Hi, I'd like you to start on a cordless robot that vacuums the floor of a home pool. It's for families with a flat-bottomed above-ground pool: about 40 m² of vinyl liner, and water up to 1.2 m deep and 30 °C. They have no built-in cleaning system and don't want a hose or a mains lead in the water. We sell it under our own brand and a contract manufacturer builds it, 60,000 a year. It sits at the cheap end of the shelf, so cost matters in every decision. Leaks and returns would eat the margin, so an ordinary assembly line has to be able to build it and check it for leaks.

It should run 90 minutes on a charge and recharge overnight. It has to find its own way: when it meets a wall it comes off again on a different line, and it mustn't mark the liner. It should take leaves, and sand down to 0.3 mm, hold at least 3 litres of dirt, and keep the dirt in when it stops or is lifted. The owner empties it without tools. The electrics need to be IP68, and the pump must not keep running out of the water.

Nobody should have to climb in to fetch it. One person lifts it out from the side, so keep it under 4.2 kg dry, and have the water run out of it within half a minute. Standing ready for use it has to fit a shelf space 480 mm long, 440 wide and 320 high, not counting anything that hangs loose. It lives in chlorine and sun all summer.

# The design

**Ninety minutes, one motor**

A 40 m² round pool is 7 m across. If the robot moves at 0.2 m/s and sweeps 190 mm, it covers 0.2 × 0.19 × 5,400 s = 205 m² in a charge, five times the floor. That is enough for wandering, so I need no navigation.

Driven wheels are the obvious layout. They need at least one more motor, gearing and another shaft seal, for a useful 1.5 N × 0.2 m/s = 0.3 W. The pump's water has to leave anyway, so I let it push. At 0.8 L/s through a nozzle 30 × 16 mm, less two vanes, it leaves at about 1.9 m/s and gives 0.8 × 1.9 = 1.5 N. All four wheels run free. The speed is an estimate until a robot swims.

The impeller is 36 mm across and runs at 2,400 rpm, a tip speed of 4.5 m/s. Ideal radial vanes would ask 0.8 kg/s × 4.5 m/s × 18 mm = 65 mN m; I expect about 40 from swept-back ones. A 540-size brushed motor gives 40 mN m at that speed from 17 W, directly, without gears, and its own bearings carry the impeller. Four 18650 cells, 7.4 V and 4 Ah, hold 29.6 Wh, or 1.7 h. Two cells would stop after 52 minutes.

**Turning at the wall**

I could fix a nozzle at each end and switch between them on a timer. Crossing the full 7 m takes 35 s but a 3 m chord only 15 s, so on short chords the robot would push at the wall for 20 s. Wall sensing would cure that with more electronics. Instead the whole pump head swivels on the cover. Two vanes skew the jet by 18°, which gives 1.5 N × sin 18° × 83 mm = 38 mN m. While the robot moves, drag lays a polypropylene paddle back, and its heel catches one of two stops. At a wall the drag ends, the paddle rises and the head turns half round to the other stop.

The margin here is thin. The stop pushes the heel with 38 mN m / 112 mm = 0.34 N, some 6 mm under the pivot, which tries to raise the paddle with 2 mN m. Buoyancy adds 1 mN m. Drag at 0.2 m/s holds it down with about 5 mN m. I test this first.

To leave on a new line, two wheels sit on an axle that trails its pivot by 30 mm, so each reversal throws it over. It swings 2.5° each way in the middle notch, and the owner can choose a notch out to 12°. The tyres are soft TPE with a round tread, for the liner.

**A dry head that neither floats nor leaks**

All electrics are in the head: shell, deck and volute in ABS. The shell closes on the deck with nine screws over a 2.5 mm O-ring in a 1.9 mm gland, a squeeze of 24 %. The switch is a knob with a magnet outside the wall and a reed switch inside, so it needs no shaft through the shell. The charging socket sits on a gasket under a silicone cap, the two water-sensing electrodes are potted and the lamp window is bonded. One lip seal on the motor shaft is the only moving seal, and the likeliest leak.

A sealed head wants to float. Two 4 mm steel plates bring it to about weightless in water, so the swivel runs almost unloaded in a polyethylene ring. They also lead the motor's 7 W of loss into the wetted deck. I expect the can in the mid-fifties °C in a 30 °C pool, still to be measured; a foam shield stands between it and the cells.

**Dirt in, water out**

Two mouths of 100 × 14 mm, staggered to sweep the 190 mm, have lips 6 mm above the floor. Their throats pass 0.8 L/s at 0.3 m/s. Hinged flaps fall shut over them when the flow stops. The tray gives about 3.6 L below the mesh: 2.4 L above its main floor and 1.2 L in the sump. The filter is a 250 micron polyester mesh moulded into a frame that lies between tray and cover. Two latches free the cover by hand.

Lifted out, the robot holds up to 8.4 L of water, so the cord sees (3.7 + 8.4) × 9.81 = 119 N; so far I design for 120 N. That leaves nothing for wet sand or a jerk, and some 12 kg could land on a foot: everything from the cord's handle to the latches must be sized for 360 N, three times the lift. The pull goes from a knot under the top plate through its four screws, the shell, the deck and the volute's neck to a bottom plate on three screws. That plate carries the cover, and twelve spokes under the cover's deck spread the load. The latches carry the tray, up to about 50 N each. They hook 13 mm inside their pins, so the load also tries to swing them open, with 14 N at the barb. That isn't enough: the barb sits behind a ridge whose face rises 8 mm in 3.2 mm, and climbing it under 50 N would take 50 × 8 / 3.2 = 125 N. Both forces grow with the load; whether the lip bends too far at 360 N, the lift test must show. The model that follows is not yet sized for 360 N, and it can't be released until it is: how far the top plate, the spokes and the latches bend, and what the knots and the screws in ABS hold, must still be worked out. A screened drain between the mouths has a silicone flap that suction holds shut and the water's weight opens.

The 1.3 m cord ends in two small floats, one of them a triangle for a pole's hook, so they reach the surface. Two steel bars of 30 × 100 × 10 mm, 0.47 kg together, hold the wheels on the floor. Small holes in the cover and apron let trapped air out. The air caught over the wheels leaves through three notches that run up from the tray's lower edge, one at the narrow end and one in each wheel well at the wide end; holes in the tray's floor, even of 2.5 mm, could let some sand out. Open below, the notches need no slides.

**Making and assembling it**

At 60,000 a year the plastic pieces are injection moulded, with walls mostly of 2.5 to 3 mm, about 1° of draft, and slides only for cross holes and undercuts. The bumpers overhang the cover, so they are separate mouldings let into it. The shells are ABS; the paddle is PP because it must float up; the swivel ring is HDPE because it slides. Meshes are die-cut, the silicone pieces pressed, the trim plates stamped, the ballast sawn from bar and painted, and the wheel pins headed from stainless 316. Motor, pack, seals and screws are bought.

The head is built upward from the deck: shaft seal, trim plates, motor, pack, carrier, board. Inside, three shrouded plugs differ, so none can be swapped. One ribbon of six leads serves the shell, with a loop that lets the shell stand 100 mm up while it is plugged in. The closed head gets an air test. Paddle, impeller, volute, knob and top plate follow; then the head drops into the cover and the bottom plate is screwed on from below. No wire crosses the swivel. Service takes longer: the head has to leave the cover and the volute come off first, because it hides most of the shell's screws. Then board and pack come out, and the motor once its impeller is pulled.

**Against the brief**

- Run time 90 min: not yet shown. New cells give 1.7 h by capacity if the pump draws the expected 17 W, which must be measured; once they have lost a seventh of it, the robot falls short. The pack must change to 2.5 Ah cells of the same size: 37 Wh, or 2.2 h.
- Overnight charge: met with a 1 A charger, which is still to be chosen; 4 Ah takes 4 h plus the taper, and the 5 Ah of the larger cells 5 h.
- 40 m² floor: to be tested; five floor areas swept at the estimated speed.
- New line off each wall: to be tested. The paddle's margin is the main risk.
- Liner: soft tyres on the floor, but the rim and bumpers that meet the wall are hard ABS; scuffing to be tested.
- Sand of 0.3 mm: met at the mesh, 0.25 mm; pick-up of leaves and sand to be tested.
- Dirt volume 3 L: met, about 3.6 L. Keeping it in: the air notches don't touch the dirt chamber; the flaps are to be tested.
- Emptying without tools: met, two hand latches free the cover and the filter lifts out by its tab. The force at the latches' lips must be worked out when they are changed for the lift.
- IP68: to be tested, the single lip seal above all.
- Stops out of water: the electrodes cut the pump; to be tested.
- Fetching from 1.2 m of water: the floats reach the surface, as the cord is made for 1.4 m. But the robot can stop 3.5 m from the side, and the hooked pole for that isn't in the model: we must pack one, or ask the buyer whether owners have it.
- Under 4.2 kg: met, 3.7 kg.
- Drained in 30 s: about 20 s estimated; to be tested with leaves on the screen.
- 480 × 440 × 320 mm: met, 430 with the brush, 393 over the latches, 287 high.
- Lift of 120 N: not met, not yet safe; to be tested at 360 N once the parts are changed, latches first.
- Chlorine and sun: sun-stabilised grades and stainless screws; ageing to be tested. The ballast's lids don't seal: it is painted mild steel in pool water, rusts at the first scratch, and must be sealed in plastic or made of stainless.
- Water at 30 °C: motor and cell temperatures to be tested.
- Ordinary assembly line and leak check: to be tested on a pilot run; the air test comes before the head goes into the cover.
- Cost: not costed. One motor and passive steering are my main savings.

design.py (build123d, millimetres) builds the pieces and their assembly, and ends with product, the parts list, where each made piece names the folder of its shop programs. Its other words: bodies: what moves as one, the first standing still; joins: how the copies of a body hold; joints: a tree, each at 0 in the pose drawn; after: joints that move first; lifts_off: kept on by its weight, or free to be pulled out; stops: copies that meet at the end of a range; rolls: how it runs on the floor; cables: drawn only; order: each copy with the way it comes from, and how far; show: about six seconds of the product at work; comes_out: pulls right out; along: threaded on before the wire is fixed; beside: lies by the product; limbs: a latch, tab or flap that bends as part of its piece; yearly: how many are made in a year; spec: the ratings, loads, sizes and flows of such a product; drives: what moves each axis. Part 1 of 3:

FILE: design.py
"""Cordless jet-driven pool floor cleaner: a debris tray on four wheels, a latched cover, and a sealed pump head that swivels."""

import functools
import math

from build123d import *

# Outlines are lists of corners (u, v, radius). The head's axis is the z axis; the narrow end points to +y.

# Mouldings, in sun-stabilised grades, and their screws
WALL = 3  # tray and cover
THIN = 2.5  # head and small mouldings
DRAFT = 1
LOW_DRAFT = 0.7  # tall ribs, bosses and side cores
PILOT, CLEAR, BOSS = 2.3, 3.2, 6.5  # for 2.9 thread-forming screws
SMALL_PILOT, SMALL_CLEAR, SMALL_BOSS = 1.75, 2.5, 5.2  # for 2.2 thread-forming screws
SEAM = 0.3  # between mouldings that nest

# The seam between tray and cover
RIM_Z = 72
LATCH_Y = -21.5
RIM = [(55, 200, 14), (135, 107.5, 2000), (191, 45, 14), (196.5, LATCH_Y, 200), (192, -84, 14), (78, -160, 40), (0, -163, 600)]
NOTCH_X, NOTCH_W = 184, 71  # the seat of each latch

# Cover
DECK_Z, DOME_Y, DOME_FLAT, DOME_R = 133, -20, 75, 290
KNEE_Z, KNEE_INSET = 86, 1.2
CROWN_Z = 136
CROWN = [(42, 182, 10), (98, 74, 45), (183.5, 30, 8), (190, LATCH_Y, 200), (185, -79, 8), (106.5, -132, 30), (0, -147, 300)]
RECESS_AT, RECESS_SLOPE, RECESS_DEPTH, BLEND = (131, LATCH_Y, 119), 21, 12, 2.5
RECESS_FLOOR = [(-2, 0, 200), (0, 33, 5), (85, 50.5, 0)]
RECESS_MOUTH = [(-37, 0, 200), (-34, 40.5, 12), (85, 65, 0)]
FINGER_POCKET = [(RIM_Z - 4, 151, NOTCH_W / 2 - 0.07, 5), (127, 146, NOTCH_W / 2 + 0.96, 14)]  # height, back wall, half width, corner
POCKET_Z = 79  # its floor; a fingertip has 18 mm behind the latch's lip and 9 mm under its nose
CATCH_X, CATCH_Z = 170.6, 87  # the ridge that the latch hooks over
LEDGE = [(130, POCKET_Z, 0), (CATCH_X - 3.2, POCKET_Z, 1.5), (CATCH_X, CATCH_Z, 0), (183.4, CATCH_Z, 2)]
TROUGH_Y, TROUGH_R, TROUGH_HALF = 60, 142, 49
COLLAR_R, COLLAR_Z, SWIVEL_R, SWIVEL_Z = 62, 138, 33, 128
RING_GROOVE_R, RING_GROOVE_H = (40, 50), 0.8  # the swivel ring's flange bridges the stub of the cover's sprue
SPOKES, SPOKE_R, SPOKE_Z = 12, 102, 118
COVER_VENTS = [(132, 34.5), (132, -76.5), (50.5, 179), (21, -63), (58, 31), (62, -137)]
VENT_D = 3.2
STOP_X, STOP_FOOT, STOP_SEAT_Z, STOP_FOOT_Z = 106.5, (11, 16), 124, 132.5
STOP_LUG = [(102.5, 131, 0), (109.5, 139, 9), (110, 151.5, 1.5), (116.5, 151.5, 1.5), (116.5, 140.5, 7), (111, 131, 0)]
STOP_LUG_T, HEEL_GAP = 3.6, 0.1
STOP_LUG_FLARE = [(131, 6.6), (136, 4.3), (147, STOP_LUG_T), (155, STOP_LUG_T - 0.2)]  # height, thickness

# Bumpers, drawn as they stand at +y
BUMPER_ROOT, BUMPER_HALF, BUMPER_SEAT_END = 108, 48, 159
BUMPER_SEAM = 0.1  # they overhang, so they are moulded apart and let in flush
RAMP_Z, RAMP_SLOPE = 127, 7.5
FIN_PITCH, FIN_T, FIN_EDGE = 37.5, 4, 1
FIN = [(110.5, 126, 0), (122, 136, 14), (126, 182, 7), (164, 184.5, 22), (191, 136.5, 0)]
NARROW_BUMPER = {"seat": 106, "tip": 195, "under": [(159.3, 121, 6), (173, 127.5, 30), (200, 137, 0)]}
WIDE_BUMPER = {"seat": 100, "tip": 198, "under": [(166, 112, 20), (181, 120.5, 30), (205, 127, 0)]}
BUMPER_VENTS, BUMPER_VENT_W = (-28, 0, 28), 3  # slots up to the wide bumper's ceiling let its air out
BUMPER_SCREWS = [(-19, 120), (19, 120), (0, 146)]

# Tray
TRAY_DRAFT = 2
BEVEL_Z, FLOOR_Z, SKIRT_Z, LID_Z, SUMP_Z = 48, 41, 31, 37, 10
FOOT = [*RIM[:2], (186.5, 50, 14), RIM[3], (187.5, -84, 14), (78, -152, 40), (0, -155, 600)]
SUMP = [(108, 85, 16), (133, 52, 16), (133, -76, 16), (104, -99, 16)]
SUMP_DRAFT = 8
BAY_Y, BAY_Z = 92, 55  # room for the steering axle
AIR_LIP, WELL_NOTCH = 0.5, (10, 24, 0, 108, -148.5)  # notches from the lower edge let the air out of that bay and of the wheel wells; they end so far under the roofs
SKIRT_CUTS = [(68, 130, FLOOR_Z), (136, 168, 46)]  # from y, to y, up to z
# Two staggered mouths sweep 190 mm; 0.8 L/s passes under their lips and up their throats at 0.3 m/s, twice as fast as 1 mm grit sinks
MOUTH_Y, MOUTH_AT, MOUTH, MOUTH_Z, LIP_Z = -8, (45, 52), (100, 14), 20, 6
FLAP_ARM, FLAP_PIN, FLAP_T, FLAP_OPEN = 14, 4, 2, 60
FLAP_POST_X, FLAP_FRAME_Z, FRAME_SCREW_Y = 58, MOUTH_Z + 4.2, 28
# A screened drain between the mouths empties the robot in about 20 s as it is lifted out; suction holds its flap shut
DRAIN, DRAIN_CELLS, DRAIN_BAR, DRAIN_BORDER = (110, 32), 5, 3, 5
DRAIN_FLAP_T, DRAIN_OPEN, STUD_D, STUD_PITCH, STUD_Y = 1.2, 12, 4, 44, 27
WEIGHT, WEIGHT_X, WEIGHT_Z = (30, 100, 10), 155, 40  # flat bar 30 x 10
LID_SCREWS, LID_BOSS_Z = [(x, LATCH_Y + side * y) for x, y in ((150, 58), (178, 46)) for side in (1, -1)], LID_Z + 9.5
BRACKET_W, BRACKET_Y, BRACKET_BAR, BRACKET_Z = 54, -170, 3, (57, 70)

# Wheels
WHEEL_D, TYRE_W, HUB_D, HUB_L, HUB_BORE = 50, 21, 36, 29, 5.4
AXLE_D, AXLE_L, AXLE_HEAD, AXLE_Z, CAP_GRIP = 5, 42, (8.5, 1.8), WHEEL_D / 2, 5.2
WHEEL_X, WHEEL_Y, WELL_W, CHEEK, HOUSING_BLEND = 92, -133.5, 30, 3.4, 2
HOUSING = [(-153.5, 50, 4), (-137.5, 61, 0), (-102.5, 61, 0), (-102.5, 41, 0), (-120, 12, 14), (-151.5, 12, 16)]
WELL_ROOF = [(-175, 45, 0), (-150.4, 45, 0), (-150.2, 48.6, 0), (-136.5, 58, 0), (-120.5, 58, 8), (-106.8, 46, 8), (-105.8, 5, 0), (-175, 5, 0)]
# The steering axle trails its pivot, so the jet throws it over as the head swings round, and the robot leaves a wall on a new arc
STEER_Y, STEER_X, STEER_TRAIL, STEER_RANGE = 135, 62, 30, 12
STEER_SWING, STEER_RIDGE = 2.5, 4.75  # degrees of free swing each way in the middle notch, and to the ridge before each outer notch
BEAM_HALF, BEAM_W, BEAM_Z = STEER_X - HUB_L / 2 - SEAM, 16, AXLE_Z - 5.5
BEAM_BORE = AXLE_L - HUB_L - 2 * SEAM  # the pin is pressed to the bore's floor, which sets its wheel's end play
STEER_PIVOT, PIVOT_DRAFT, STEER_POST_Z, FINGER_Z, FINGER_T, FINGER_W, FINGER_ROOT = 9, 2, 25, 37, 3, 10, 16
DETENT_R, DETENT_H, DETENT_GAP, FINGER_BEND = 82, 3.6, 1.6, 3.5  # the finger bends so many degrees between notches

# Latches
LATCH_W, LATCH_PIN_X, LATCH_PIN_Z, LATCH_OPEN = 69, 184.5, 38.6, 130
LATCH_FACE, LATCH_BOW, LATCH_FOOT = 196.7, 600, 35  # the face is an arc in plan
LATCH_KNEE, LIP_LIFT = (195, 80), 4  # a finger lifts the lip so many degrees to free its barb
LATCH = [(189.5, LATCH_FOOT, 1), (192.6, LATCH_FOOT, 2), (LATCH_FACE + 0.2, 48, 30), (LATCH_FACE + 0.2, 81, 6), (182.5, 100, 4),
         (167.6, 88.6, 1), (CATCH_X - 0.7, CATCH_Z - 1.6, 0.4), (CATCH_X - 0.05, CATCH_Z + 0.05, 0), (CATCH_X + 1.2, CATCH_Z + 0.1, 0),
         (182, 95.3, 2), (193.1, 80, 4), (193.1, 48.5, 26)]
LATCH_EAR, EAR_W, LATCH_RIB_Y = [(181, 98, 0), (170, 97, 3), (167.8, 89.5, 0), (170, 88, 0)], 3, 15
LATCH_KNUCKLE = [(LATCH_PIN_X - 3.8, LATCH_FOOT + 0.1, 3.2), (191.8, LATCH_FOOT - 0.1, 0), (193.8, 42.6, 0), (LATCH_PIN_X - 3.8, 42, 3.2)]
KNUCKLE_W, LATCH_PIN_D, LATCH_PIN_L, PIN_SEAT = 10, 3, 18, (179.5, 45.5)  # each pin lies 6.5 deep in a block of the tray, 3 mm inside its skin
KNUCKLE_CORE, KNUCKLE_CORE_AT = 3.2, (190.2, 39.2)
LATCH_RIB = [(190.5, LATCH_FOOT), (194, LATCH_FOOT), (195.1, 39.5), (193.8, 41.5), (192, 41)]
LIP_RIBS, LIP_RIB_AT, LIP_RIB_STEP = 4, (170.3, 90), (2.7, 2.07)
GRIP_Z, GRIP, GRIP_DEPTH = 66.5, (52, 14), 6.5

# Filter of woven polyester, 250 micron
FILTER_T, FILTER_BORDER, FILTER_PITCH, FILTER_Y, FILTER_TAB, FILTER_SKIRT, MESH_T = 2, 20, 62, 12, 24, 9, 0.5
GUIDES = [(0, 3.4), (4.5, 3.8), (9.5, 8.8)]  # height, inset from the rim: the ribs' ends centre a cover that comes down 5 mm aside

# Head: volute, deck and shell
VOLUTE_Z, BAND_Z, HEAD_Z = 143, 154, 164
SKIRT_R, FOOT_Z = 72, 171
LUG = [(0, -79.3, 70), (18, -76.5, 3), (30, -62, 0), (30, -45, 0)]
LUG_TOP = [(0, -66, 70), (15, -64, 3), (23, -56, 0), (23, -45, 0)]
APRON_Z, APRON_FLARE = 176, [(55, 181.5, 12), (40, 192, 0)]
HEAD_FOOT = [(22.5, 83, 5), (57, 23, 26), (55, -26, 70), (23, -69, 7)]  # rear corner, side crease, belly, front corner
NOSE = [HEAD_FOOT[0], (*HEAD_FOOT[1][:2], 0)]
HEAD_ROWS = {
    187: [(22.1, 75.3, 3), (52.3, 25.3, 19), (46.8, -24, 70), (22, -67, 7)],
    205: [(21.9, 67, 3), (48.8, 27.3, 11), (40.8, -22, 70), (21, -65, 7)],
    225: [(21.7, 60.7, 3), (46.5, 29.2, 6), (37.5, -21, 70), (19.8, -62.5, 7)],
    244: [(21.4, 57.7, 3), (43.6, 31.2, 4), (34.3, -20.4, 70), (18.2, -59.7, 6)],
    263: [(20.8, 56, 3), (38.8, 34, 3.5), (30.4, -20, 70), (16.3, -56.5, 5)],
    281: [(20, 55, 3), (33.8, 37, 3.5), (26.5, -20, 70), (14.3, -53, 4)],
}
SHOULDER = [(62, 261.5), (33, 277.5), (-16, 268.2), (-66, 241)]
CREST = [(0, 43.6, 60), (26.5, 37, 3), (24.3, 3, 150), (11.3, -51.5, 3)]
CREST_Y, CREST_Z, CREST_R, CREST_DRAFT = 25, 282, 260, 3
SIDE_SCOOP = [(46, 243.5, 0), (-5, 243.5, 40), (-30, 249, 3), (-8, 264, 40), (46, 272.8, 0)]  # its floor, seen from the side
SCOOP_MOUTH = [(47, 232.5, 0), (-5, 232.5, 40), (-32, 248, 3), (-8, 265, 40), (47, 273.8, 0)]
SCOOP_X, SCOOP_SKEW, SCOOP_DEPTH = 31.9, 3.2, 14
WELL_Z, WELL_END = 270, -27.5  # under the top plate
PORT, PORT_Y, PORT_Z = [(12, -36.6, 2), (8.3, -48.5, 3)], -42.4, 266
CORD_NOTCH = (-56.2, 246.5)
SHELF, SHELF_Z = [(12.3, 60, 0), (26, 44.5, 1)], 260
ELECTRODE_X, ELECTRODE_Y, ELECTRODE_Z, ELECTRODE_D, ELECTRODE_L, ELECTRODE_HEAD = 12, 48.7, 263, 3, 11, (4.6, 1.4)
ELECTRODE_TAIL, SPLICE = (1.6, 4.5), (2.6, 8)  # diameter, length: the lead is crimped on at the bench, and passes the hole with its splice
WINDOW, WINDOW_Z = (10, 8), 184
WINDOW_SEAT, WINDOW_STEM, WINDOW_BACK = 72, (6.5, 5), 68.5  # its shoulder lies on a ledge in the wall
APRON_VENTS, APRON_VENT_D = (120, 56), 2.4
SHELL_SCREWS = [(17.5, 76.5), (53, 39), (64.5, -13), (47, -46), (0, -72.6)]
VOLUTE_SCREWS = [(40, -40), (-40, -41), (55, 12), (-55, 20)]
GLAND = [(24, 70, 12), (52, 21.5, 21), (50, -24.5, 65), (20.5, -64, 9)]  # the spigot that the ring seal lies round
GLAND_W, GLAND_H, SEAL_CORD, SPIGOT_T = 3.3, 1.9, 2.5, 2  # a face seal, squeezed by 24 % and filled to 78 %
GLAND_LAND, NOSE_CORE_Y, NOSE_WALL = 1.1, 68, 2.4  # outside the seal's land, nose and apron are cored
RIBBON_RIBS, RIBBON_Y, RIBBON_Z = 10.6, 53.2, (192, 250)  # a channel for the loop of the shell's leads
# Two steel plates balance the pack, cancel the head's lift in water, and spread the motor's heat over the wetted deck
TRIM, TRIM_T, TRIM_WINDOW = [(22, 66, 9), (48.3, 20.5, 17), (47.5, -4, 30), (43.5, -18, 4)], 4, (33, 18)

# Pump: about 48 L/min at 2400 rpm and 17 W; its jet pushes with 1.5 N and turns the head with 38 mN m
IMPELLER_D, EYE_D, BLADES, BLADE_Z, SHROUD_T = 36, 26, 6, (150, 159), 1.8
SPIRAL = [(-17, 19, 1), (0, 27.5, 24), (29, 17, 26), (32, -19, 29), (0, -41, 33), (-42, -26, 38), (-45, 20, 60), (-33, 100, 0), (70, 100, 0), (70, 70, 0), (-12, 38, 12)]
NOZZLE_W, NOZZLE_SKEW, NECK_R, NECK_Z, NECK_SCREW_R, RETAINER_T = 30, 18, 30, 126, 25, 3.2
THRUST_WASHER = (63, 73.4, 1.5)  # bore, outside, thickness
MOTOR_D, MOTOR_L, MOTOR_Z, MOTOR_SCREWS, SHAFT_D, SHAFT_FLAT = 35.8, 50, 173.5, 25, 3.175, 2.8  # 540-size motor face
MOTOR_PLATE, MOTOR_PLATE_SCREWS, MOTOR_PILOT, MOTOR_CLEAR = (62, 32, 1.5), (52, 16), 13.1, 3.4
SEAL_OD, SEAL_W, MOTOR_TAB_X = 10, 4, 11.8
HUB_Z, SHAFT_END_Z = (152, 160.7), 150  # the impeller lies between the shoulder of the flat and an E-clip
E_CLIP, CLIP_GROOVE_Z = (2.3, 6, 0.6), (151.25, 151.95)  # DIN 6799: groove, outside, thickness

# Electrics
CELL_D, PACK_H, PACK_Y = 18.8, 68, -39  # four sleeved 18650 cells and their protection board
PAD, SHIELD = (32, 18, 3), (18, 50, 1.5)
JACK_BORE, JACK_D, JACK_FLAT, JACK_BUSH, JACK_BODY, JACK_NUT, JACK_GASKET = 5.7, 8, 3.3, 6.3, 9, (11, 2), (8, 12, 1)  # for a 5.5 x 2.1 barrel plug
CARRIER_Z, CARRIER_HALF, CARRIER_Y = 234, 19.4, (-42, 19.4)
BOARD, BOARD_CORNER, BOARD_Y, BOARD_Z = (48, 84, 1.6), 3, 27, 222
BOARD_HOLE_D, BOARD_HOLES = 2.7, [(-15, -36), (15, -36), (-15, 5), (15, 5)]
SOCKETS = {"pack": (-13, -8), "motor": (13, -8), "shell": (0, 17)}
# Ways, pitch, width, depth and height of shrouded JST VH and XH plugs; no two are alike, so none can be swapped
CONNECTORS = {"pack": (3, 3.96, 13.8, 9.7, 16.5), "motor": (2, 3.96, 9.8, 9.7, 16.5), "shell": (6, 2.5, 17.4, 5.8, 9.8)}
HEADER_H, HEADER_WALL, HEADER_FLOOR, PLUG_GRIP, SHELL_LIFT = 7, 0.8, 2, 0.06, 100

# Top plate, knob and cap
PLATE = [(0, 29.8, 40), (13.2, 31.7, 4), (18.3, 36.2, 1.5), (24.7, 34, 1.5), (22.6, 2, 150), (14.3, -29.7, 4)]
PLATE_H, PLATE_T = 5, 2.4
PLATE_SCREWS = [(18.6, 30.6), (10, -19)]
CORD_Y, CORD_D, CORD_SEAT_Z, KNOT_DROP = 2.4, 3, 277.5, 2.9
KNOB_Y, KNOB_D, KNOB_Z, KNOB_SWING, KNOB_POST, LEVER_T, MAGNET_R = 25.8, 26, (270.3, 281.5), 102, 6, 2.4, 8.7
CAP, CAP_T, TETHER_W = [(13.3, -35, 1.5), (8.6, -50, 3)], 2, 4.6
TETHER = [(-1.6, 0, 2), (-1.6, 6.5, 0.4), (-2.6, 6.5, 0.4), (-5, 0.4, 2), (-8, -0.2, 0),
          (-8, 1.2, 0), (-6.2, 1.7, 0.8), (-3.6, 8, 1.6), (-0.2, 8, 1.6), (-0.2, 1.4, 0.6)]
PULL_TAB = [(2, 0.9, 0), (-2, 0.1, 0), (-5, 2.6, 0.5), (-4, 3.9, 0.5), (-1.5, 1.8, 0), (2, 2.3, 0)]

# Paddle
PADDLE_Z, PADDLE_REST, PADDLE_SWING = 156, 30, 96
PADDLE_T, PADDLE_TAPER = 5.8, 1  # the blade thins toward its tip
DOG, DOG_L, DOG_R = 60, 3.2, (4.2, 8.5)  # two dogs inside the boss limit its swing: degrees, length, radii
PADDLE_PIN, PADDLE_PIN_L, PADDLE_PIN_HEAD = 4, 34, (7, 1.5)
PADDLE_BOSS_X, PADDLE_BOSS_D, PADDLE_BEARING_X = -79, 20, -63
PADDLE_HUB_D, PADDLE_STEP_X, PADDLE_HUB_X, HEEL_X = 17, -86, -106, -113.5
PADDLE_SPUR = [(-8, 0, 0), (-14.5, 0, 0), (-14, -5.5, 1), (-6, -6.5, 0)]
BLADE = [(-80, 0, 0), (-80, 11.5, 0), (-74.5, 11.5, 1), (-71, 42, 7), (-50.5, 54, 3), (-48, 111, 12), (-116.5, 105, 48), (HEEL_X, 0, 0)]

BRUSH_AT, BRUSH_SLOPE, BRUSH_W, BRUSH_L, BRUSH_T = (0, -180, 25.2), 26, 110, 19, 6.5
CLIP_T, CLIP_EDGE, CLIP_END = 2.2, 53.6, 49.5  # its skirt ends at these heights
STRAP_Y, STRAP_T, STRAP_KNEE, STRAP_HALF, STRAP_FLEX = -173, 2, 6.7, (BRACKET_W / 2, 25.3, 30.5), 15  # the pliant neck; half widths at clip, waist and head
BARB, BARB_W = 0.8, 14  # on a spring finger behind the bracket
TUFTS, TUFT_PITCH, TUFT_D, TUFT_ROOT, TUFT_L = 24, 4.35, 2.6, 5.5, 36

# Floats
FLOAT_AT, FLOAT_TURN, BALL_D, BALL_BORE = (202, -147), -4, 41, 11
HANDLE_R, HANDLE_EYE, HANDLE_CORNER, HANDLE_H = 55, 34, 16, 8
SPOOL_R, SPOOL_CORNER, SPOOL_CORE, SPOOL_Z, SPOOL_SEAT_Z, SPOOL_RING = 24, 13, 22, (15, 33), 25.5, 0.6
CORD_TURNS = (3.5, 2.5, 2.5)  # on the spool, layer by layer: paid out, the 1.3 m of cord let the floats reach the surface of a pool 1.4 m deep
HANDLE_SPOKE, SHEAR = 4.4, 0.25  # the floats are welded at shear joints of this interference


# Sketch helpers

def lean(height, draft=DRAFT):
    return abs(height) * math.tan(math.radians(draft))


def polar(radius, angle):
    return radius * math.cos(math.radians(angle)), radius * math.sin(math.radians(angle))


def both(half):
    """The whole of an outline, or of a set of places, that is symmetric about x = 0."""
    return [*half, *[(-p[0], *p[1:]) for p in reversed(half) if p[0]]]


def across(half):
    """The whole of an outline that is symmetric about its u axis."""
    return [*half, *[(u, -v, r) for u, v, r in reversed(half) if v]]


def oblong(w, h, r=0, x=0, y=0):
    return [(x + i * w / 2, y + j * h / 2, r) for i, j in ((1, 1), (-1, 1), (-1, -1), (1, -1))]


def level(z):
    return Plane.XY.offset(z)


def outline(corners, at=Plane.XY, inset=0):
    """A sketch through the corners, each rounded by its radius; inset moves every side inward."""
    points = [Vector(u, v) for u, v, _ in corners]
    hand = math.copysign(1, sum(a.cross(b).Z for a, b in zip(points, points[1:] + points[:1])))
    bends = []
    for k, (point, (_, _, radius)) in enumerate(zip(points, corners)):
        come, go = (point - points[k - 1]).normalized(), (points[(k + 1) % len(points)] - point).normalized()
        turn = math.atan2(come.cross(go).Z, come.dot(go))
        point += Vector(-(come + go).Y, (come + go).X) * (hand * inset / (1 + come.dot(go)))
        if radius:
            radius = max(radius - inset * hand * math.copysign(1, turn), 0.3)
            leg, bulge = radius * math.tan(abs(turn) / 2), radius * (1 / math.cos(turn / 2) - 1)
            bends.append([point - come * leg, point + (go - come).normalized() * bulge, point + go * leg])
        else:
            bends.append([point])
    edges = []
    for bend, following in zip(bends, bends[1:] + bends[:1]):
        edges += [Edge.make_three_point_arc(*bend)] if len(bend) > 1 else []
        edges.append(Edge.make_line(bend[-1], following[0]))
    return at * Face(Wire(edges))


def drafted(corners, start, end, draft=DRAFT, inset=0, at=Plane.XY):
    """The two sections of a prism that narrows by its draft from start to end."""
    return [outline(corners, at.offset(start), inset), outline(corners, at.offset(end), inset + lean(end - start, draft))]


def crowned(corners, half, at):
    """The three sections of a prism that is drafted from its middle to both ends."""
    return [outline(corners, at.offset(u), lean(u, 0.6)) for u in (-half, 0, half)]


def slab(corners, at, half, mode=Mode.ADD, inset=0):
    """A profile extruded to both sides of its plane."""
    return extrude(outline(corners, at.offset(-half), inset), 2 * half, dir=at.z_dir, mode=mode)


def posts(d, start, end, places=((0, 0),), draft=DRAFT, mode=Mode.ADD, at=Plane.XY):
    """Round bosses or cores, d across at start, that narrow by their draft toward end."""
    low, high = (d / 2, d / 2 - lean(end - start, draft))[::1 if end > start else -1]
    with Locations(*[at.location * Pos(u, v, (start + end) / 2) for u, v in places]):
        Cone(low, high, abs(end - start), mode=mode) if draft else Cylinder(low, abs(end - start), mode=mode)


def bores(d, start, end, places=((0, 0),), draft=0, at=Plane.XY):
    posts(d, start, end, places, draft, Mode.SUBTRACT, at)


def pilots(start, end, places, d=PILOT):
    """Deep cored holes for thread-forming screws, which enter at start."""
    bores(d + 0.1, start, end, places, 0.55)


def lead_in(d, start, inward, places=((0, 0),), at=Plane.XY):
    """A chamfer on the mouth of a bore."""
    bores(d + 0.8, start, start + inward * 0.5, places, 45, at)


def turned(corners, mode=Mode.ADD, inset=0):
    """A section (r, z) revolved about z."""
    return revolve(outline(corners, Plane.XZ, inset), Axis.Z, mode=mode)


def sharp(*points):
    return [(*p, 0) if len(p) == 2 else p for p in points]


def twice(shape):
    """A feature on the right, and the same mirrored to the left."""
    return [shape, shape.mirror(Plane.YZ)]


ALONG_Y = Plane((0, 0, 0), x_dir=(1, 0, 0), z_dir=(0, -1, 0))
LATCH_PLANE = ALONG_Y.offset(-LATCH_Y)
NOTCHED_RIM = [*RIM[:3], (193.6, LATCH_Y + NOTCH_W / 2, 0), (NOTCH_X, LATCH_Y + NOTCH_W / 2, 0),
               (NOTCH_X, LATCH_Y - NOTCH_W / 2, 0), (193.9, LATCH_Y - NOTCH_W / 2, 0), *RIM[4:]]
STOP_PLACES = [(-STOP_X, 0), (STOP_X, 0)]


# Cover, bumpers, stops and latches

@functools.cache
def dome(wall):
    with BuildPart() as body:
        with BuildSketch(Plane.XZ.offset(-DOME_Y)):
            with BuildLine():
                arc = CenterArc((DOME_FLAT, DECK_Z - DOME_R), DOME_R - wall, 54, 36)
                Polyline(arc @ 0, ((arc @ 0).X, 0), (0, 0), (0, DECK_Z - wall), arc @ 1)
            make_face()
        revolve(axis=Axis((0, DOME_Y, 0), (0, 0, 1)))
    return body.part.rotate(Axis((0, DOME_Y, 0), (0, 0, 1)), 90)


@functools.cache
def hand_recess(wall):
    """The bevelled recess, the finger pocket in it, and the seat of the latch."""
    slope = Plane(RECESS_AT).rotated((0, RECESS_SLOPE, 0))
    with BuildPart() as recess:
        loft([outline(across([(x, 0, 300), (x + 1.5, half, r), (215, half, 0)]), level(z).shift_origin((0, LATCH_Y, z)), -1.07 * wall)
              for z, x, half, r in FINGER_POCKET], ruled=True)
        slab([*LEDGE, *sharp((NOTCH_X + SEAM, 60), (220, 60), (220, 135), (130, 135))], LATCH_PLANE, 60, Mode.INTERSECT, -wall)
        loft([outline(across(plan), slope.offset(rise - wall), -0.35 * wall) for plan, rise in ((RECESS_FLOOR, 0), (RECESS_MOUTH, RECESS_DEPTH))], ruled=True)
        if not wall:
            floor = [e for e in recess.edges() if all(abs(slope.to_local_coords(e @ t).Z) < 0.01 for t in (0, 0.5, 1))]
            fillet([e for e in floor if e.center().X < 200], BLEND - 0.5)
    return recess.part


@functools.cache
def trough(wall):
    """The hollow that leads the jet onto the bumper at the wide end."""
    with BuildPart() as hollow:
        with BuildSketch(Plane.XZ.offset(-TROUGH_Y)):
            with BuildLine():
                arc = ThreePointArc((TROUGH_R - 18, DECK_Z + 3 - wall), (TROUGH_R + 26, RAMP_Z - wall), (TROUGH_R + 95, 103 - wall))
                Polyline(arc @ 1, ((arc @ 1).X, 150), ((arc @ 0).X, 150), arc @ 0)
            make_face()
        revolve(axis=Axis((0, TROUGH_Y, 0), (0, 0, 1)), revolution_arc=-180)
        loft(drafted(oblong(2 * TROUGH_HALF, 140, 0, 0, -110), 100, 140, -18, -3 - wall), ruled=True, mode=Mode.INTERSECT)
    return hollow.part


def bumper_plan(tip):
    return both([(BUMPER_HALF - 7.5, tip, 6), (BUMPER_HALF, BUMPER_ROOT, 0)])


@functools.cache
def bumper_seats(wall):
    with BuildPart() as narrow:
        loft(drafted(bumper_plan(NARROW_BUMPER["tip"]), NARROW_BUMPER["seat"] - wall, 140, -LOW_DRAFT, -BUMPER_SEAM - wall), ruled=True)
        loft(drafted(oblong(120, 2 * BUMPER_SEAT_END), NARROW_BUMPER["seat"] - wall, 140, -LOW_DRAFT, -BUMPER_SEAM - wall), ruled=True, mode=Mode.INTERSECT)
    with BuildPart() as wide:
        loft(drafted(bumper_plan(WIDE_BUMPER["tip"]), WIDE_BUMPER["seat"] - wall, 140, -LOW_DRAFT, -BUMPER_SEAM - wall), ruled=True)
    return [narrow.part, wide.part.rotate(Axis.Z, 180)]


@functools.cache
def cover_body(wall):
    """The cover's skin; with a wall, the room that lies so far inside it."""
    flank = both(RIM)
    drop = wall / 2
    with BuildPart() as body:
        loft([outline(flank, level(RIM_Z - wall), wall - KNEE_INSET * wall / (KNEE_Z - RIM_Z)), outline(flank, level(KNEE_Z - drop), KNEE_INSET + wall),
              outline(both(CROWN), level(CROWN_Z - drop), wall)], ruled=True)
        add(dome(wall), mode=Mode.INTERSECT)
        if not wall:
            deck = [f for f in body.faces() if f.bounding_box().min.Z > KNEE_Z + 1 and f.geom_type != GeomType.PLANE]
            fillet(deck[0].outer_wire().edges(), BLEND)
        add(twice(hand_recess(wall)), mode=Mode.SUBTRACT)
        if not wall:
            fillet([e for e in body.edges(Select.NEW) if e.bounding_box().min.Z > 103], BLEND)
        add(trough(wall), mode=Mode.SUBTRACT)
        if not wall:
            fillet([e for e in body.edges(Select.NEW) if e.center().Z > RAMP_Z and abs(e.center().X) > TROUGH_HALF], BLEND - 0.5)
        add(bumper_seats(wall), mode=Mode.SUBTRACT)
        for x, y in STOP_PLACES:
            loft(drafted(oblong(*STOP_FOOT, 0.8, x, y), STOP_SEAT_Z - wall, DECK_Z + 2, -DRAFT, -0.1 - wall), ruled=True, mode=Mode.SUBTRACT)
        turned([(0, 122, 0), (COLLAR_R + 2.5, 122, 0), (COLLAR_R - 0.5, COLLAR_Z, 1.5), (0, COLLAR_Z, 0)] if not wall else
               sharp((0, 122), (COLLAR_R + 2.5 - wall, 122), (COLLAR_R - wall, COLLAR_Z - wall), (0, COLLAR_Z - wall)))
    return body.part


def bumper_screw_places():
    return [*[(x, y, NARROW_BUMPER["seat"]) for x, y in BUMPER_SCREWS], *[(x, -y, WIDE_BUMPER["seat"]) for x, y in BUMPER_SCREWS]]


def make_cover():
    with BuildPart() as rib:
        loft(drafted(oblong(COLLAR_R - SWIVEL_R - 1.5, 1.8, 0, (COLLAR_R + SWIVEL_R + 0.5) / 2), COLLAR_Z - 2, DECK_Z - 2), ruled=True)
    with BuildPart() as spoke:
        loft(drafted(oblong(SPOKE_R - COLLAR_R + 2, 1.9, 0, (SPOKE_R + COLLAR_R) / 2 - 1), DECK_Z, SPOKE_Z, LOW_DRAFT), ruled=True)
    with BuildPart() as spokes:  # carry the robot's weight to the collar when it is lifted out
        with PolarLocations(0, SPOKES, 180 / SPOKES):
            add(spoke.part)
        add(cover_body(WALL / 2), mode=Mode.INTERSECT)
    with BuildPart() as cover:
        add(cover_body(0))
        add(cover_body(WALL), mode=Mode.SUBTRACT)
        # rebate over the filter's flange
        extrude(outline(both(NOTCHED_RIM), level(RIM_Z - 1), 1.4), FILTER_T + 1.1, dir=(0, 0, 1), mode=Mode.SUBTRACT)
        # seat of the swivel ring
        with PolarLocations(0, SPOKES, 180 / SPOKES):
            add(rib.part)
        add(spokes.part)
        posts(2 * (SWIVEL_R + THIN), COLLAR_Z - 1, SWIVEL_Z)
        bores(2 * SWIVEL_R, COLLAR_Z, SWIVEL_Z, draft=LOW_DRAFT)
        bores(VENT_D, 95, DECK_Z + 1, both(COVER_VENTS))
        bores(CLEAR, 95, DECK_Z, [*STOP_PLACES, *[(x, y) for x, y, _ in bumper_screw_places()]])
    return cover.part


def bumper_underside(seat, under, rise=0):
    """The side view of all that lies below a bumper."""
    edge = [(BUMPER_ROOT - 40, seat, 0), (BUMPER_SEAT_END, seat, 0), *under, (under[-1][0] + 40, under[-1][1], 0)]
    return [*[(y, z + rise, r) for y, z, r in edge], (edge[-1][0], seat - 60, 0), (edge[0][0], seat - 60, 0)]


def bumper_body(seat, tip, wall):
    ramp = RAMP_Z - wall
    with BuildPart() as body:
        loft(drafted(bumper_plan(tip), seat - 1, 145, LOW_DRAFT, wall), ruled=True)
        slab(sharp((BUMPER_ROOT, ramp), (210, ramp + lean(210 - BUMPER_ROOT, RAMP_SLOPE)), (210, 150), (BUMPER_ROOT, 150)), Plane.YZ, 60, Mode.SUBTRACT)
        if not wall:
            fillet(body.faces().sort_by(Axis.Z)[-1].edges().sort_by(Axis.Y)[1:], 1.2)
    return body.part


def bumper_vent(x, tip):
    with BuildPart() as slot:
        loft(drafted(oblong(BUMPER_VENT_W, 8, 0, x, tip - 1), RAMP_Z - 8, RAMP_Z - THIN + lean(tip - THIN - BUMPER_ROOT, RAMP_SLOPE)), ruled=True)
    return slot.part


def bumper(seat, tip, under, vents=()):
    with BuildPart() as fin:
        slab(FIN, Plane.YZ, FIN_T)
        loft(drafted(oblong(FIN_T, 500), RAMP_Z - 2, 190, LOW_DRAFT), ruled=True, mode=Mode.INTERSECT)
        fillet([e for side in fin.faces().sort_by(SortBy.AREA)[-2:] for e in side.edges() if e.center().Z > RAMP_Z + 0.5 and e.length < 70], FIN_EDGE)
        slab(sharp((100, 120), (210, 120), (210, RAMP_Z - 1 + lean(210 - BUMPER_ROOT, RAMP_SLOPE)), (BUMPER_ROOT, RAMP_Z - 1)), Plane.YZ, FIN_T, Mode.SUBTRACT)
    with BuildPart() as inside:  # bosses, a cross wall and two ribs under the overhang
        posts(BOSS + 0.2, 140, seat - 0.5, BUMPER_SCREWS, LOW_DRAFT)
        loft(drafted(oblong(110, 2.8, 0, 0, BUMPER_SEAT_END - 2), 140, seat - 0.5, 0.6), ruled=True)
        loft(drafted(oblong(4, 6, 0, 0, BUMPER_SEAT_END - 2), seat - 1, 141, 0.6), ruled=True, mode=Mode.SUBTRACT)  # lets the air out
        for x in (-FIN_PITCH / 2, FIN_PITCH / 2):
            loft(drafted(oblong(2, 50, 0, x, BUMPER_SEAT_END + 22.5), 140, seat - 0.5, 0.6), ruled=True)
        add(bumper_body(seat, tip, THIN / 2), mode=Mode.INTERSECT)
    with BuildPart() as part:
        add(bumper_body(seat, tip, 0))
        add(bumper_body(seat - 1, tip, THIN), mode=Mode.SUBTRACT)
        add(inside.part)
        slab(bumper_underside(seat, under), Plane.YZ, 60, Mode.SUBTRACT)
        pilots(seat, RAMP_Z - THIN - 1, BUMPER_SCREWS)
        for x in vents:
            add(bumper_vent(x, tip), mode=Mode.SUBTRACT)
        with GridLocations(FIN_PITCH, 0, 3, 1):
            add(fin.part)
    return part.part


def make_narrow_bumper():
    return bumper(**NARROW_BUMPER)


def make_wide_bumper():
    return bumper(**WIDE_BUMPER, vents=BUMPER_VENTS)


def make_stop():
    """As it stands at +x; the paddle's heel meets the lug's face at y = 0."""
    with BuildPart() as lug:
        slab(STOP_LUG, ALONG_Y, 10)
        loft([outline(oblong(40, thick, 0, STOP_X, HEEL_GAP + STOP_LUG_T / 2), level(z)) for z, thick in STOP_LUG_FLARE], ruled=True, mode=Mode.INTERSECT)
    with BuildPart() as stop:
        loft(drafted(oblong(*STOP_FOOT, 0.8, STOP_X), STOP_FOOT_Z, STOP_SEAT_Z, LOW_DRAFT), ruled=True)
        for y in (-4.7, 4.7):  # cored beside its screw boss
            loft(drafted(oblong(STOP_FOOT[0] - 3.4, 3.2, 0.5, STOP_X, y), STOP_SEAT_Z, STOP_FOOT_Z - 2), ruled=True, mode=Mode.SUBTRACT)
        add(lug.part)
        bores(PILOT, STOP_SEAT_Z, STOP_FOOT_Z - 1.2, [(STOP_X, 0)])
    return stop.part


def make_latch():
    """As it stands at +x, about y = 0."""
    half, face = LATCH_W / 2, LATCH_FACE
    ends = []
    for profile, wide, inset, root in ((LATCH_KNUCKLE, KNUCKLE_W, 0.2, 194), (LATCH_EAR, EAR_W, 0, 182)):
        with BuildPart() as end:
            loft(drafted(profile, half - wide, half, 0.6, inset, ALONG_Y), ruled=True)
            loft(drafted(oblong(4 * wide - 0.1, 200, 0, -half - wide, 60), root, root - 20, DRAFT, 0, Plane.YZ), ruled=True, mode=Mode.INTERSECT)
        ends += [end.part, end.part.mirror(Plane.XZ)]
    with BuildPart() as latch:
        loft(crowned(LATCH, half, ALONG_Y), ruled=True)
        posts(2 * LATCH_BOW, 0, DECK_Z, [(face - LATCH_BOW, 0)], 0, Mode.INTERSECT)
        add(ends)
        for k in range(LIP_RIBS):
            x, z = (at + k * step for at, step in zip(LIP_RIB_AT, LIP_RIB_STEP))
            slab([(x - 1.3, z - 0.9, 0), (x - 1, z + 0.9, 0.5), (x + 1.6, z + 1, 0), (x + 1, z - 0.5, 0)], ALONG_Y, half - 2)
        # finger recess, with its border, middle rib and ledge
        loft(drafted(oblong(GRIP[0] + 5, GRIP[1] + 5, 9, 0, GRIP_Z), face - 2, face - GRIP_DEPTH - THIN, 8, 0, Plane.YZ), ruled=True)
        loft(drafted(oblong(GRIP[0] + 7, GRIP[1] + 7, 7, 0, GRIP_Z), face + 1, face - 1.3, 10, 0, Plane.YZ), ruled=True, mode=Mode.SUBTRACT)
        loft(drafted(oblong(*GRIP, 6.5, 0, GRIP_Z), face, face - GRIP_DEPTH, 8, 0, Plane.YZ), ruled=True, mode=Mode.SUBTRACT)
        loft(drafted(oblong(2, GRIP[1] + 1, 0, 0, GRIP_Z), face - GRIP_DEPTH - 0.5, face - 2.5, 2, 0, Plane.YZ), ruled=True)
        loft(drafted(oblong(GRIP[0] / 2, 4, 0.5, 0, GRIP_Z + GRIP[1] / 2 - 1), face - GRIP_DEPTH - 0.5, face - 4, 2, 0, Plane.YZ), ruled=True)
        for y in (-LATCH_RIB_Y, LATCH_RIB_Y):  # their feet meet the weight's lid when it is open, just above the floor
            slab(sharp(*LATCH_RIB), ALONG_Y.offset(y), 0.9)
        for side in (1, -1):
            bores(LATCH_PIN_D - 0.05, side * (half - KNUCKLE_W - 1), side * half, [(LATCH_PIN_X, LATCH_PIN_Z)], at=ALONG_Y)
            lead_in(LATCH_PIN_D, side * half, -side, [(LATCH_PIN_X, LATCH_PIN_Z)], ALONG_Y)
            bores(KNUCKLE_CORE, side * half, side * (half - KNUCKLE_W + 2), [KNUCKLE_CORE_AT], DRAFT, ALONG_Y)
    return latch.part


# Tray, and what it carries

def opposite(places):
    """Places that are measured from the middle of the sump, and the same turned half round."""
    return [(side * x, MOUTH_Y + side * y) for side in (1, -1) for x, y in places]


def swung(x, z):
    """Where a point of the latch lies when the latch is open."""
    point = Vector(x - LATCH_PIN_X, z - LATCH_PIN_Z).rotate(Axis.Z, -LATCH_OPEN)
    return LATCH_PIN_X + point.X, LATCH_PIN_Z + point.Y


MOUTHS = opposite([MOUTH_AT])
FLAP_HINGES = opposite([(MOUTH_AT[0], MOUTH_AT[1] - FLAP_ARM)])
FLAP_HINGE_Z = MOUTH_Z + FLAP_T
FRAME_SCREWS = opposite([(MOUTH_AT[0] + side * FLAP_POST_X, FRAME_SCREW_Y) for side in (1, -1)])
DRAIN_PITCH = (DRAIN[0] + DRAIN_BAR) / DRAIN_CELLS
DRAIN_CELL_X = [(k - (DRAIN_CELLS - 1) / 2) * DRAIN_PITCH for k in range(DRAIN_CELLS)]
SCREEN = (DRAIN[0] + 2 * DRAIN_BORDER, DRAIN[1] + 2 * DRAIN_BORDER)
SCREEN_Z = SUMP_Z + WALL + MESH_T
STUDS = [(k * STUD_PITCH, STUD_Y) for k in (-1, 0, 1)]
WEIGHT_POCKET = oblong(WEIGHT[0] + 1, WEIGHT[1] + 1, 0.5, WEIGHT_X, LATCH_Y)
WEIGHT_TOP = WEIGHT_Z + WEIGHT[2] + 0.2
PIVOT_Y = STEER_Y - STEER_TRAIL
FINGER_TOP, FINGER_KNEE = FINGER_Z + FINGER_T, STEER_TRAIL + BEAM_W / 2 + 3


def tray_sections(inset, top, bottom):
    """The tray's side: drafted, and bevelled under its corners."""
    rows = [(RIM, top), (RIM, BEVEL_Z + inset / 2), (FOOT, FLOOR_Z + inset / 2), (FOOT, bottom)]
    return [outline(both(plan), level(z), inset + lean(100 - z, TRAY_DRAFT) - lean(100 - RIM_Z, TRAY_DRAFT)) for plan, z in rows]


@functools.cache
def latch_notch(wall):
    """The seat of a latch; under the floor it runs inward, round the knuckles."""
    with BuildPart() as notch:
        loft(drafted(oblong(52, NOTCH_W, 0, NOTCH_X + 14, LATCH_Y), RIM_Z + 8, SKIRT_Z - 8, -LOW_DRAFT, lean(8, LOW_DRAFT) - wall), ruled=True)
        back = [(NOTCH_X + lean(z - RIM_Z, LOW_DRAFT) * math.copysign(1, z - RIM_Z) - wall, z) for z in (RIM_Z + 9, SKIRT_Z if wall else FLOOR_Z + 2.3)]
        foot = [(back[1][0], 0)] if wall else [(LATCH_PIN_X - 3.2, FLOOR_Z), (PIN_SEAT[0] - 2, FLOOR_Z), (PIN_SEAT[0] - 2, 0)]
        slab(sharp(*back, *foot, (230, 0), (230, RIM_Z + 9)), LATCH_PLANE, NOTCH_W, Mode.INTERSECT)
    return notch.part


@functools.cache
def wheel_well(wall):
    with BuildPart() as well:
        slab(WELL_ROOF, Plane.YZ.offset(WHEEL_X), WELL_W, inset=-wall)
        if not wall:  # the air's notch, beside the outer cheek, where the hood stands clear of the debris chamber
            loft(drafted(oblong(*WELL_NOTCH), WELL_ROOF[0][1] - 1, WELL_ROOF[3][1] - AIR_LIP), ruled=True)
        loft(drafted(oblong(WELL_W, 200, 0, WHEEL_X, WHEEL_Y), 0, 70, 0.6, -wall - lean(AXLE_Z, 0.6)), ruled=True, mode=Mode.INTERSECT)
    return well.part


@functools.cache
def tray_room(wall):
    """The debris chamber, which lies so far inside the tray's skin."""
    with BuildPart() as room:
        loft(tray_sections(wall, RIM_Z + 4, SKIRT_Z), ruled=True)
        split(bisect_by=level(FLOOR_Z + wall), keep=Keep.TOP)
        loft(drafted(both(SUMP), FLOOR_Z + WALL + 1, SUMP_Z + wall, SUMP_DRAFT, wall), ruled=True)
        loft(drafted(oblong(400, 200, 0, 0, BAY_Y + 100), SKIRT_Z, BAY_Z + wall, DRAFT, -wall), ruled=True, mode=Mode.SUBTRACT)
        with BuildPart(mode=Mode.PRIVATE) as right:
            loft(drafted(WEIGHT_POCKET, LID_Z, WEIGHT_TOP + wall, DRAFT, -wall), ruled=True)
            posts(BOSS * (WALL + wall) / (2 * WALL) + 0.6, LID_Z, LID_BOSS_Z + wall, LID_SCREWS)
        for feature in (right.part, latch_notch(wall), wheel_well(wall)):
            add(twice(feature), mode=Mode.SUBTRACT)
    return room.part

def make_tray():
    with BuildPart() as underside:  # the space inside the skirt, and the bay of the steering axle
        loft(drafted(both(FOOT), SKIRT_Z - 1, BAY_Z, LOW_DRAFT, WALL + 0.3), ruled=True)
        step = [(BAY_Y + lean(z - SKIRT_Z), z) for z in (FLOOR_Z, BAY_Z + 5)]
        slab(sharp((-200, FLOOR_Z), *step, (-200, BAY_Z + 5)), Plane.YZ, 250, Mode.SUBTRACT)
        with BuildPart(mode=Mode.PRIVATE) as blocks:  # for the latch's pins
            loft(drafted(oblong(40, 2 * PIN_SEAT[1], 1, PIN_SEAT[0] + 20, LATCH_Y), FLOOR_Z + 1, SKIRT_Z - 2), ruled=True)
        add(twice(blocks.part), mode=Mode.SUBTRACT)
    with BuildPart() as housing:
        slab(HOUSING, Plane.YZ.offset(WHEEL_X), WELL_W)
        loft(drafted(oblong(WELL_W + 2 * CHEEK, 200, 0, WHEEL_X, WHEEL_Y), HOUSING[1][1] + 1, 0, 0.6), ruled=True, mode=Mode.INTERSECT)
        cheeks = housing.faces().sort_by(Axis.X)
        fillet([*cheeks[0].edges(), *cheeks[-1].edges()], HOUSING_BLEND)
    with BuildPart() as pocket:  # rim round a weight, and the bosses of its lid
        loft(drafted(WEIGHT_POCKET, FLOOR_Z + 1, LID_Z, DRAFT, -2.2), ruled=True)
        posts(BOSS + 0.6, FLOOR_Z + 1, LID_Z, LID_SCREWS)
    with BuildPart() as hollows:
        loft(drafted(WEIGHT_POCKET, LID_Z - 1, WEIGHT_TOP), ruled=True)
        posts(PILOT, LID_Z - 1, LID_BOSS_Z, LID_SCREWS, 0)
    with BuildPart() as tray:
        loft(tray_sections(0, RIM_Z, SKIRT_Z), ruled=True)
        add(underside.part, mode=Mode.SUBTRACT)
        # the skirt's lower edge
        edge = sharp((-180, 20), (-180, FLOOR_Z), (-97, FLOOR_Z), (-93, LID_Z), (SKIRT_CUTS[0][0] - 3, LID_Z), (SKIRT_CUTS[0][0], SKIRT_CUTS[0][2]), SKIRT_CUTS[0][1:],
                     (SKIRT_CUTS[1][0], SKIRT_CUTS[1][2]), (SKIRT_CUTS[1][1], SKIRT_CUTS[1][2], 8), (SKIRT_CUTS[1][1] + 5, 20))
        with BuildPart(mode=Mode.PRIVATE) as trim:
            slab(edge, Plane.YZ, 250)
            slab(both([(15, BAY_Z - AIR_LIP, 2), (17, 20, 0)]), ALONG_Y.offset(-RIM[0][1]), 10)  # lets the air out of the bay
        add(trim.part, mode=Mode.SUBTRACT)
        loft(drafted(both(SUMP), FLOOR_Z + WALL + 1, SUMP_Z, SUMP_DRAFT), ruled=True)
        add([*twice(housing.part), *twice(pocket.part)])
        # bracket for the brush
        loft(drafted(oblong(BRACKET_W, 16, 1, 0, BRACKET_Y + 8), BRACKET_Z[1], BRACKET_Z[0], 0.6), ruled=True)
        with BuildPart(mode=Mode.PRIVATE) as slot:
            loft(drafted(oblong(BRACKET_W - 8, 4, 0.5, 0, BRACKET_Y + BRACKET_BAR + 2), BRACKET_Z[0] - 1, BRACKET_Z[1] + 1, LOW_DRAFT), ruled=True)
        add(slot.part, mode=Mode.SUBTRACT)
        add(tray_room(WALL), mode=Mode.SUBTRACT)
        for feature in (latch_notch(0), wheel_well(0), hollows.part):
            add(twice(feature), mode=Mode.SUBTRACT)
        # axle holes, and slots for the latches' pins
        for side in (1, -1):
            bores(AXLE_D + 0.3, side * (WHEEL_X - WELL_W / 2 - 5), side * (WHEEL_X + WELL_W / 2 + 5), [(WHEEL_Y, AXLE_Z)], at=Plane.YZ)
            slab([(side * LATCH_PIN_X + u, LATCH_PIN_Z + v, r) for u, v, r in both([(1.6, 1.6, 1.5), (1.65, -3, 0)])], LATCH_PLANE,
                 LATCH_W / 2 - KNUCKLE_W + LATCH_PIN_L + 0.4, Mode.SUBTRACT)
        # intake mouths with their lips, and the posts of their flaps
        for (x, y), (_, hinge) in zip(MOUTHS, FLAP_HINGES):
            mouth = oblong(*MOUTH, 4, x, y)
            loft(drafted(mouth, SUMP_Z + 1, MOUTH_Z, DRAFT, -THIN), ruled=True)
            loft(drafted(mouth, SUMP_Z + 1, LIP_Z, 10, -THIN), ruled=True)
            loft(drafted(mouth, LIP_Z, MOUTH_Z), ruled=True, mode=Mode.SUBTRACT)
            for post in (x - FLAP_POST_X, x + FLAP_POST_X):
                loft(drafted(oblong(3.4, 10, 0.5, post, hinge), SUMP_Z + 1, FLAP_FRAME_Z, LOW_DRAFT), ruled=True)
                slab([(hinge + u, FLAP_HINGE_Z + v, r) for u, v, r in ((-2.3, 3, 0), (-2.2, -2.2, 2.1), (2.2, -2.2, 2.1), (2.3, 3, 0))], Plane.YZ.offset(post), 2, Mode.SUBTRACT)
        posts(BOSS + 0.4, SUMP_Z + 1, FLAP_FRAME_Z, FRAME_SCREWS, LOW_DRAFT)
        pilots(FLAP_FRAME_Z, SUMP_Z + WALL + 1, FRAME_SCREWS)
        add(drain_kerb())
        for x in DRAIN_CELL_X:  # the drain's grid, and the holes for its flap's studs
            loft(drafted(oblong(DRAIN_PITCH - DRAIN_BAR, DRAIN[1], 2, x, MOUTH_Y), SUMP_Z, SUMP_Z + WALL), ruled=True, mode=Mode.SUBTRACT)
        bores(STUD_D, SUMP_Z, SUMP_Z + WALL, [(x, MOUTH_Y + y) for x, y in STUDS])
        # pivot of the steering axle, cored from above, and its index rib
        posts(STEER_PIVOT, BAY_Z, STEER_POST_Z, [(0, PIVOT_Y)], PIVOT_DRAFT)
        bores(STEER_PIVOT - 4.8, BAY_Z + WALL, STEER_POST_Z + 18, [(0, PIVOT_Y)], PIVOT_DRAFT)
        pilots(STEER_POST_Z, STEER_POST_Z + 13.5, [(0, PIVOT_Y)])
        add(index_rib())
    return tray.part


def drain_kerb():
    """Locates the drain's screen.."""
    plan = oblong(*SCREEN, 3, 0, MOUTH_Y)
    with BuildPart() as kerb:
        loft(drafted(plan, SUMP_Z + WALL, SCREEN_Z + 1.5, DRAFT, -1.8), ruled=True)
        loft(drafted(plan, SCREEN_Z + 1.5, SUMP_Z + WALL, 6, -0.4), ruled=True, mode=Mode.SUBTRACT)
    return kerb.part


def index_rib():
    """Two ridges and two end stops make three wide notches, in each of which the axle swings freely.."""
    ridge, wide = (DETENT_R * math.tan(math.radians(angle)) for angle in (STEER_RIDGE, STEER_RANGE))
    stop = wide + FINGER_W / 2 / math.cos(math.radians(STEER_RANGE)) + 0.25
    low = FINGER_TOP + DETENT_GAP
    top = low + DETENT_H
    ridges = [p for x in (-ridge, ridge) for p in sharp((x - 3, top), (x - 0.5, low), (x + 0.5, low), (x + 3, top))]
    with BuildPart() as rib:
        slab([*sharp((-stop - 8, BAY_Z + 1), (-stop - 6.6, FINGER_Z), (-stop - 0.05, FINGER_Z), (-stop + 0.05, top)), *ridges,
              *sharp((stop - 0.05, top), (stop + 0.05, FINGER_Z), (stop + 6.6, FINGER_Z), (stop + 8, BAY_Z + 1))], ALONG_Y.offset(-PIVOT_Y - DETENT_R), 3)
        loft(drafted(oblong(80, 2.4, 0, 0, PIVOT_Y + DETENT_R), BAY_Z + 2, FINGER_Z - 1, LOW_DRAFT), ruled=True, mode=Mode.INTERSECT)
    return rib.part


def make_steering_axle():
    """About its pivot."""
    end, floor, top, low = BEAM_HALF, BEAM_Z, BAY_Z - 1.2, STEER_POST_Z + SEAM
    beam, front = oblong(2 * end, BEAM_W, 2, 0, STEER_TRAIL), STEER_TRAIL - BEAM_W / 2 + 1.5
    with BuildPart() as axle:
        loft([outline(beam, level(z), lean(z - FINGER_Z, LOW_DRAFT)) for z in (floor, FINGER_Z, top)], ruled=True)
        loft(drafted(beam, top, floor + THIN, LOW_DRAFT, THIN - 0.2), ruled=True, mode=Mode.SUBTRACT)
        for side in (1, -1):
            loft(drafted(oblong(BEAM_BORE + 1, 14, 0, side * (end - BEAM_BORE / 2 - 1.5), STEER_TRAIL), floor + 1, AXLE_Z + 4.7), ruled=True)
        loft(drafted(oblong(2.4, BEAM_W - 3, 0, 0, STEER_TRAIL), floor + 1, top - 2, LOW_DRAFT), ruled=True)
        # hub, and the arm that joins it to the beam
        turned(sharp((0, low), (6.2, low), (7, FINGER_Z), (6.8, BAY_Z - 1), (6, BAY_Z), (0, BAY_Z)))
        loft(drafted(both([(6, 2, 0), (24, front, 0)]), FINGER_Z, FINGER_Z + THIN), ruled=True)
        loft([outline(oblong(THIN, front - 5, 0, 0, (front + 5) / 2), level(z), lean(z - FINGER_Z, LOW_DRAFT)) for z in (low + 1, FINGER_Z, top - 2)], ruled=True)
        finger = both([(FINGER_ROOT / 2, STEER_TRAIL + BEAM_W / 2 - 1.5, 0), (FINGER_W / 2, DETENT_R - 5, 0), (FINGER_W / 2, DETENT_R + 7, 2)])
        loft(drafted(finger, FINGER_Z, FINGER_TOP), ruled=True)
        slab(both([(3.1, FINGER_TOP - 0.1, 0), (0.6, FINGER_TOP + DETENT_H, 0)]), ALONG_Y.offset(-DETENT_R - 1), 3)
        bores(STEER_PIVOT + 0.4, BAY_Z, low, draft=PIVOT_DRAFT)
        lead_in(STEER_PIVOT + 0.4, BAY_Z, -1)
        bores(3, floor, floor + THIN, both([(end / 3, STEER_TRAIL)]))  # drain the beam
        for side in (1, -1):
            bores(AXLE_D - 0.06, side * end, side * (end - BEAM_BORE), [(STEER_TRAIL, AXLE_Z)], at=Plane.YZ)
            lead_in(AXLE_D + 0.2, side * end, -side, [(STEER_TRAIL, AXLE_Z)], Plane.YZ)
    return axle.part


def make_wheel_hub():
    r, w, hub = HUB_D / 2, TYRE_W / 2 - 1.5, HUB_L / 2
    half = sharp((HUB_BORE / 2 + lean(hub, 0.55), hub), (4.8, hub), (5.1, 1.25, 0.8), (r - 2.4, 1.25, 0.8), (r - 2.2, w), (r - 0.2, w), (r, 2), (r + 1.2, 1.8))
    with BuildPart() as wheel:
        turned([*half, (r + 1.3, 0, 0), *[(a, -b, c) for a, b, c in reversed(half)], (HUB_BORE / 2, 0, 0)])
    return wheel.part


def make_tyre():
    r, w = HUB_D / 2, TYRE_W / 2
    half = [(r + 1.2, 1.8, 0), (r, 2, 0), (r - 0.2, w - 1.5, 0), (r - 0.2, w, 0)]
    with BuildPart() as tyre:
        with BuildSketch(Plane.XZ):
            with BuildLine():
                Polyline(*[(a, -b) for a, b, _ in reversed(half)], (r + 1.3, 0), *[(a, b) for a, b, _ in half])
                ThreePointArc((r - 0.2, w), (WHEEL_D / 2, 0), (r - 0.2, -w))
            make_face()
        revolve(axis=Axis.Z)
    return tyre.part


def headed_pin(d, length, head, high):
    """The head stands on z = 0, the shank points down."""
    with BuildPart() as pin:
        turned([(0, high, 0), (head / 2, high, 0.4), (head / 2, 0, 0), (d / 2, 0, 0), (d / 2, 0.5 - length, 0), (d / 2 - 0.4, -length, 0), (0, -length, 0)])
    return pin.part


def make_axle_pin():
    """Its tip is knurled to 5.2, and bites 0.25 or more into the cap or the steering axle.."""
    return headed_pin(AXLE_D, AXLE_L, *AXLE_HEAD)


def make_axle_cap():
    with BuildPart() as cap:
        turned([(0, 6.8, 0), (7.9, 6.8, 1), (8, 0, 0), (6.4, 0, 0), (6.3, 4.8, 0), (4.5, 4.8, 0), (4.4, 0, 0),
                (AXLE_D / 2 + 0.3, 0, 0), (AXLE_D / 2 - 0.05, 0.4, 0), (AXLE_D / 2 - 0.05, CAP_GRIP, 0), (0, CAP_GRIP, 0)])
    return cap.part


def make_weight():
    with BuildPart() as weight:
        Box(*WEIGHT)
    return weight.part


def make_weight_lid():
    """Shuts a weight in, and keeps the latch's pins in their slots. About the latch's middle, at +x.."""
    plan = [(WEIGHT_X - 17.5, 53, 2), (143, 63, 4), (165, 63, 4), (183, 51, 4), (LATCH_PIN_X + 4, 43, 2), (LATCH_PIN_X + 4, 0, 0)]
    (high_x, high_z), (low_x, low_z) = (swung(x, LATCH_FOOT - 0.12) for x in (LATCH_PIN_X + 3, LATCH_FACE))
    with BuildPart() as lid:
        loft(drafted(across(plan), LID_Z, LID_Z - THIN), ruled=True)
        # its sloping edge stops the open latch, 8 mm from the pins
        slab(sharp((high_x, high_z), (low_x, low_z), (LATCH_FACE, low_z), (LATCH_FACE, high_z)), ALONG_Y, NOTCH_W / 2 + 0.3, Mode.SUBTRACT)
        for x in (WEIGHT_X - 9, WEIGHT_X + 9):
            loft(drafted(oblong(1.6, WEIGHT[1] - 10, 0, x), LID_Z - 0.5, WEIGHT_Z), ruled=True)
        bores(CLEAR, LID_Z - THIN, LID_Z, [(x, y - LATCH_Y) for x, y in LID_SCREWS])
    return lid.part


def make_intake_flap():
    """Its hinge is the x axis."""
    reach = FLAP_ARM + MOUTH[1] / 2 + 2
    with BuildPart() as flap:
        loft(drafted(oblong(2 * FLAP_POST_X - 4.2, reach, 1, 0, reach / 2), 0, -FLAP_T), ruled=True)
        posts(FLAP_PIN, -FLAP_POST_X - 2.5, FLAP_POST_X + 2.5, draft=0, at=Plane.YZ)
        for x in (-36, 0, 36):
            loft(drafted(oblong(1.4, reach - 11, 0, x, reach / 2 + 4), -0.5, 2), ruled=True)
    return flap.part


def make_flap_frame():
    """Holds the flaps' pins and the drain's screen down."""
    hinge = MOUTH_AT[1] - FLAP_ARM
    edge = hinge + (FLAP_FRAME_Z - FLAP_HINGE_Z) / math.tan(math.radians(FLAP_OPEN))
    far, near, inner = MOUTH_AT[0] + FLAP_POST_X, MOUTH_AT[0] - FLAP_POST_X, FRAME_SCREW_Y - 5
    half = [(6 - near, inner, 4), (far + 6, inner, 2), (far + 6, hinge + 5, 2), (far - 1.6, hinge + 5, 1), (far - 1.6, edge, 0),
            (near + 1.6, edge, 0), (near + 1.6, hinge + 5, 1), (near - 6, hinge + 5, 2)]
    with BuildPart() as frame:
        loft(drafted([*half, *[(-x, -y, r) for x, y, r in half]], 0, THIN), ruled=True)
        loft(drafted(oblong(-2 * near - 4, 2 * inner - 6, 4), THIN, 0), ruled=True, mode=Mode.SUBTRACT)
        bores(CLEAR, 0, THIN, [(x, y - MOUTH_Y) for x, y in FRAME_SCREWS])
    return frame.part


def make_drain_screen():
    """Moulded onto its mesh."""
    high, half = FLAP_FRAME_Z - SCREEN_Z, DRAIN[0] / 2
    with BuildPart() as spine:
        loft(drafted(oblong(2 * half, 1.8), 1, high), ruled=True)
        slab(both([(half - 1, 0, 0), (half - 2, FILTER_T + 1, 0), (24, high, 0)]), ALONG_Y, 2, Mode.INTERSECT)
    with BuildPart() as screen:
        loft(drafted(oblong(*SCREEN, 3), 0, FILTER_T), ruled=True)
        for x in DRAIN_CELL_X:
            for y in (-DRAIN[1] / 4 - 1, DRAIN[1] / 4 + 1):
                loft(drafted(oblong(DRAIN_PITCH - DRAIN_BAR, DRAIN[1] / 2 - 2, 2, x, y), FILTER_T, 0), ruled=True, mode=Mode.SUBTRACT)
        add(spine.part)
    return screen.part


DRAIN_MESH_PLAN = oblong(SCREEN[0] - 1, SCREEN[1] - 1, 3)


def make_drain_mesh():
    with BuildPart() as mesh:
        extrude(outline(DRAIN_MESH_PLAN), MESH_T, dir=(0, 0, 1))
    return mesh.part


DRAIN_ROOT = DRAIN[1] / 2 + DRAIN_BORDER
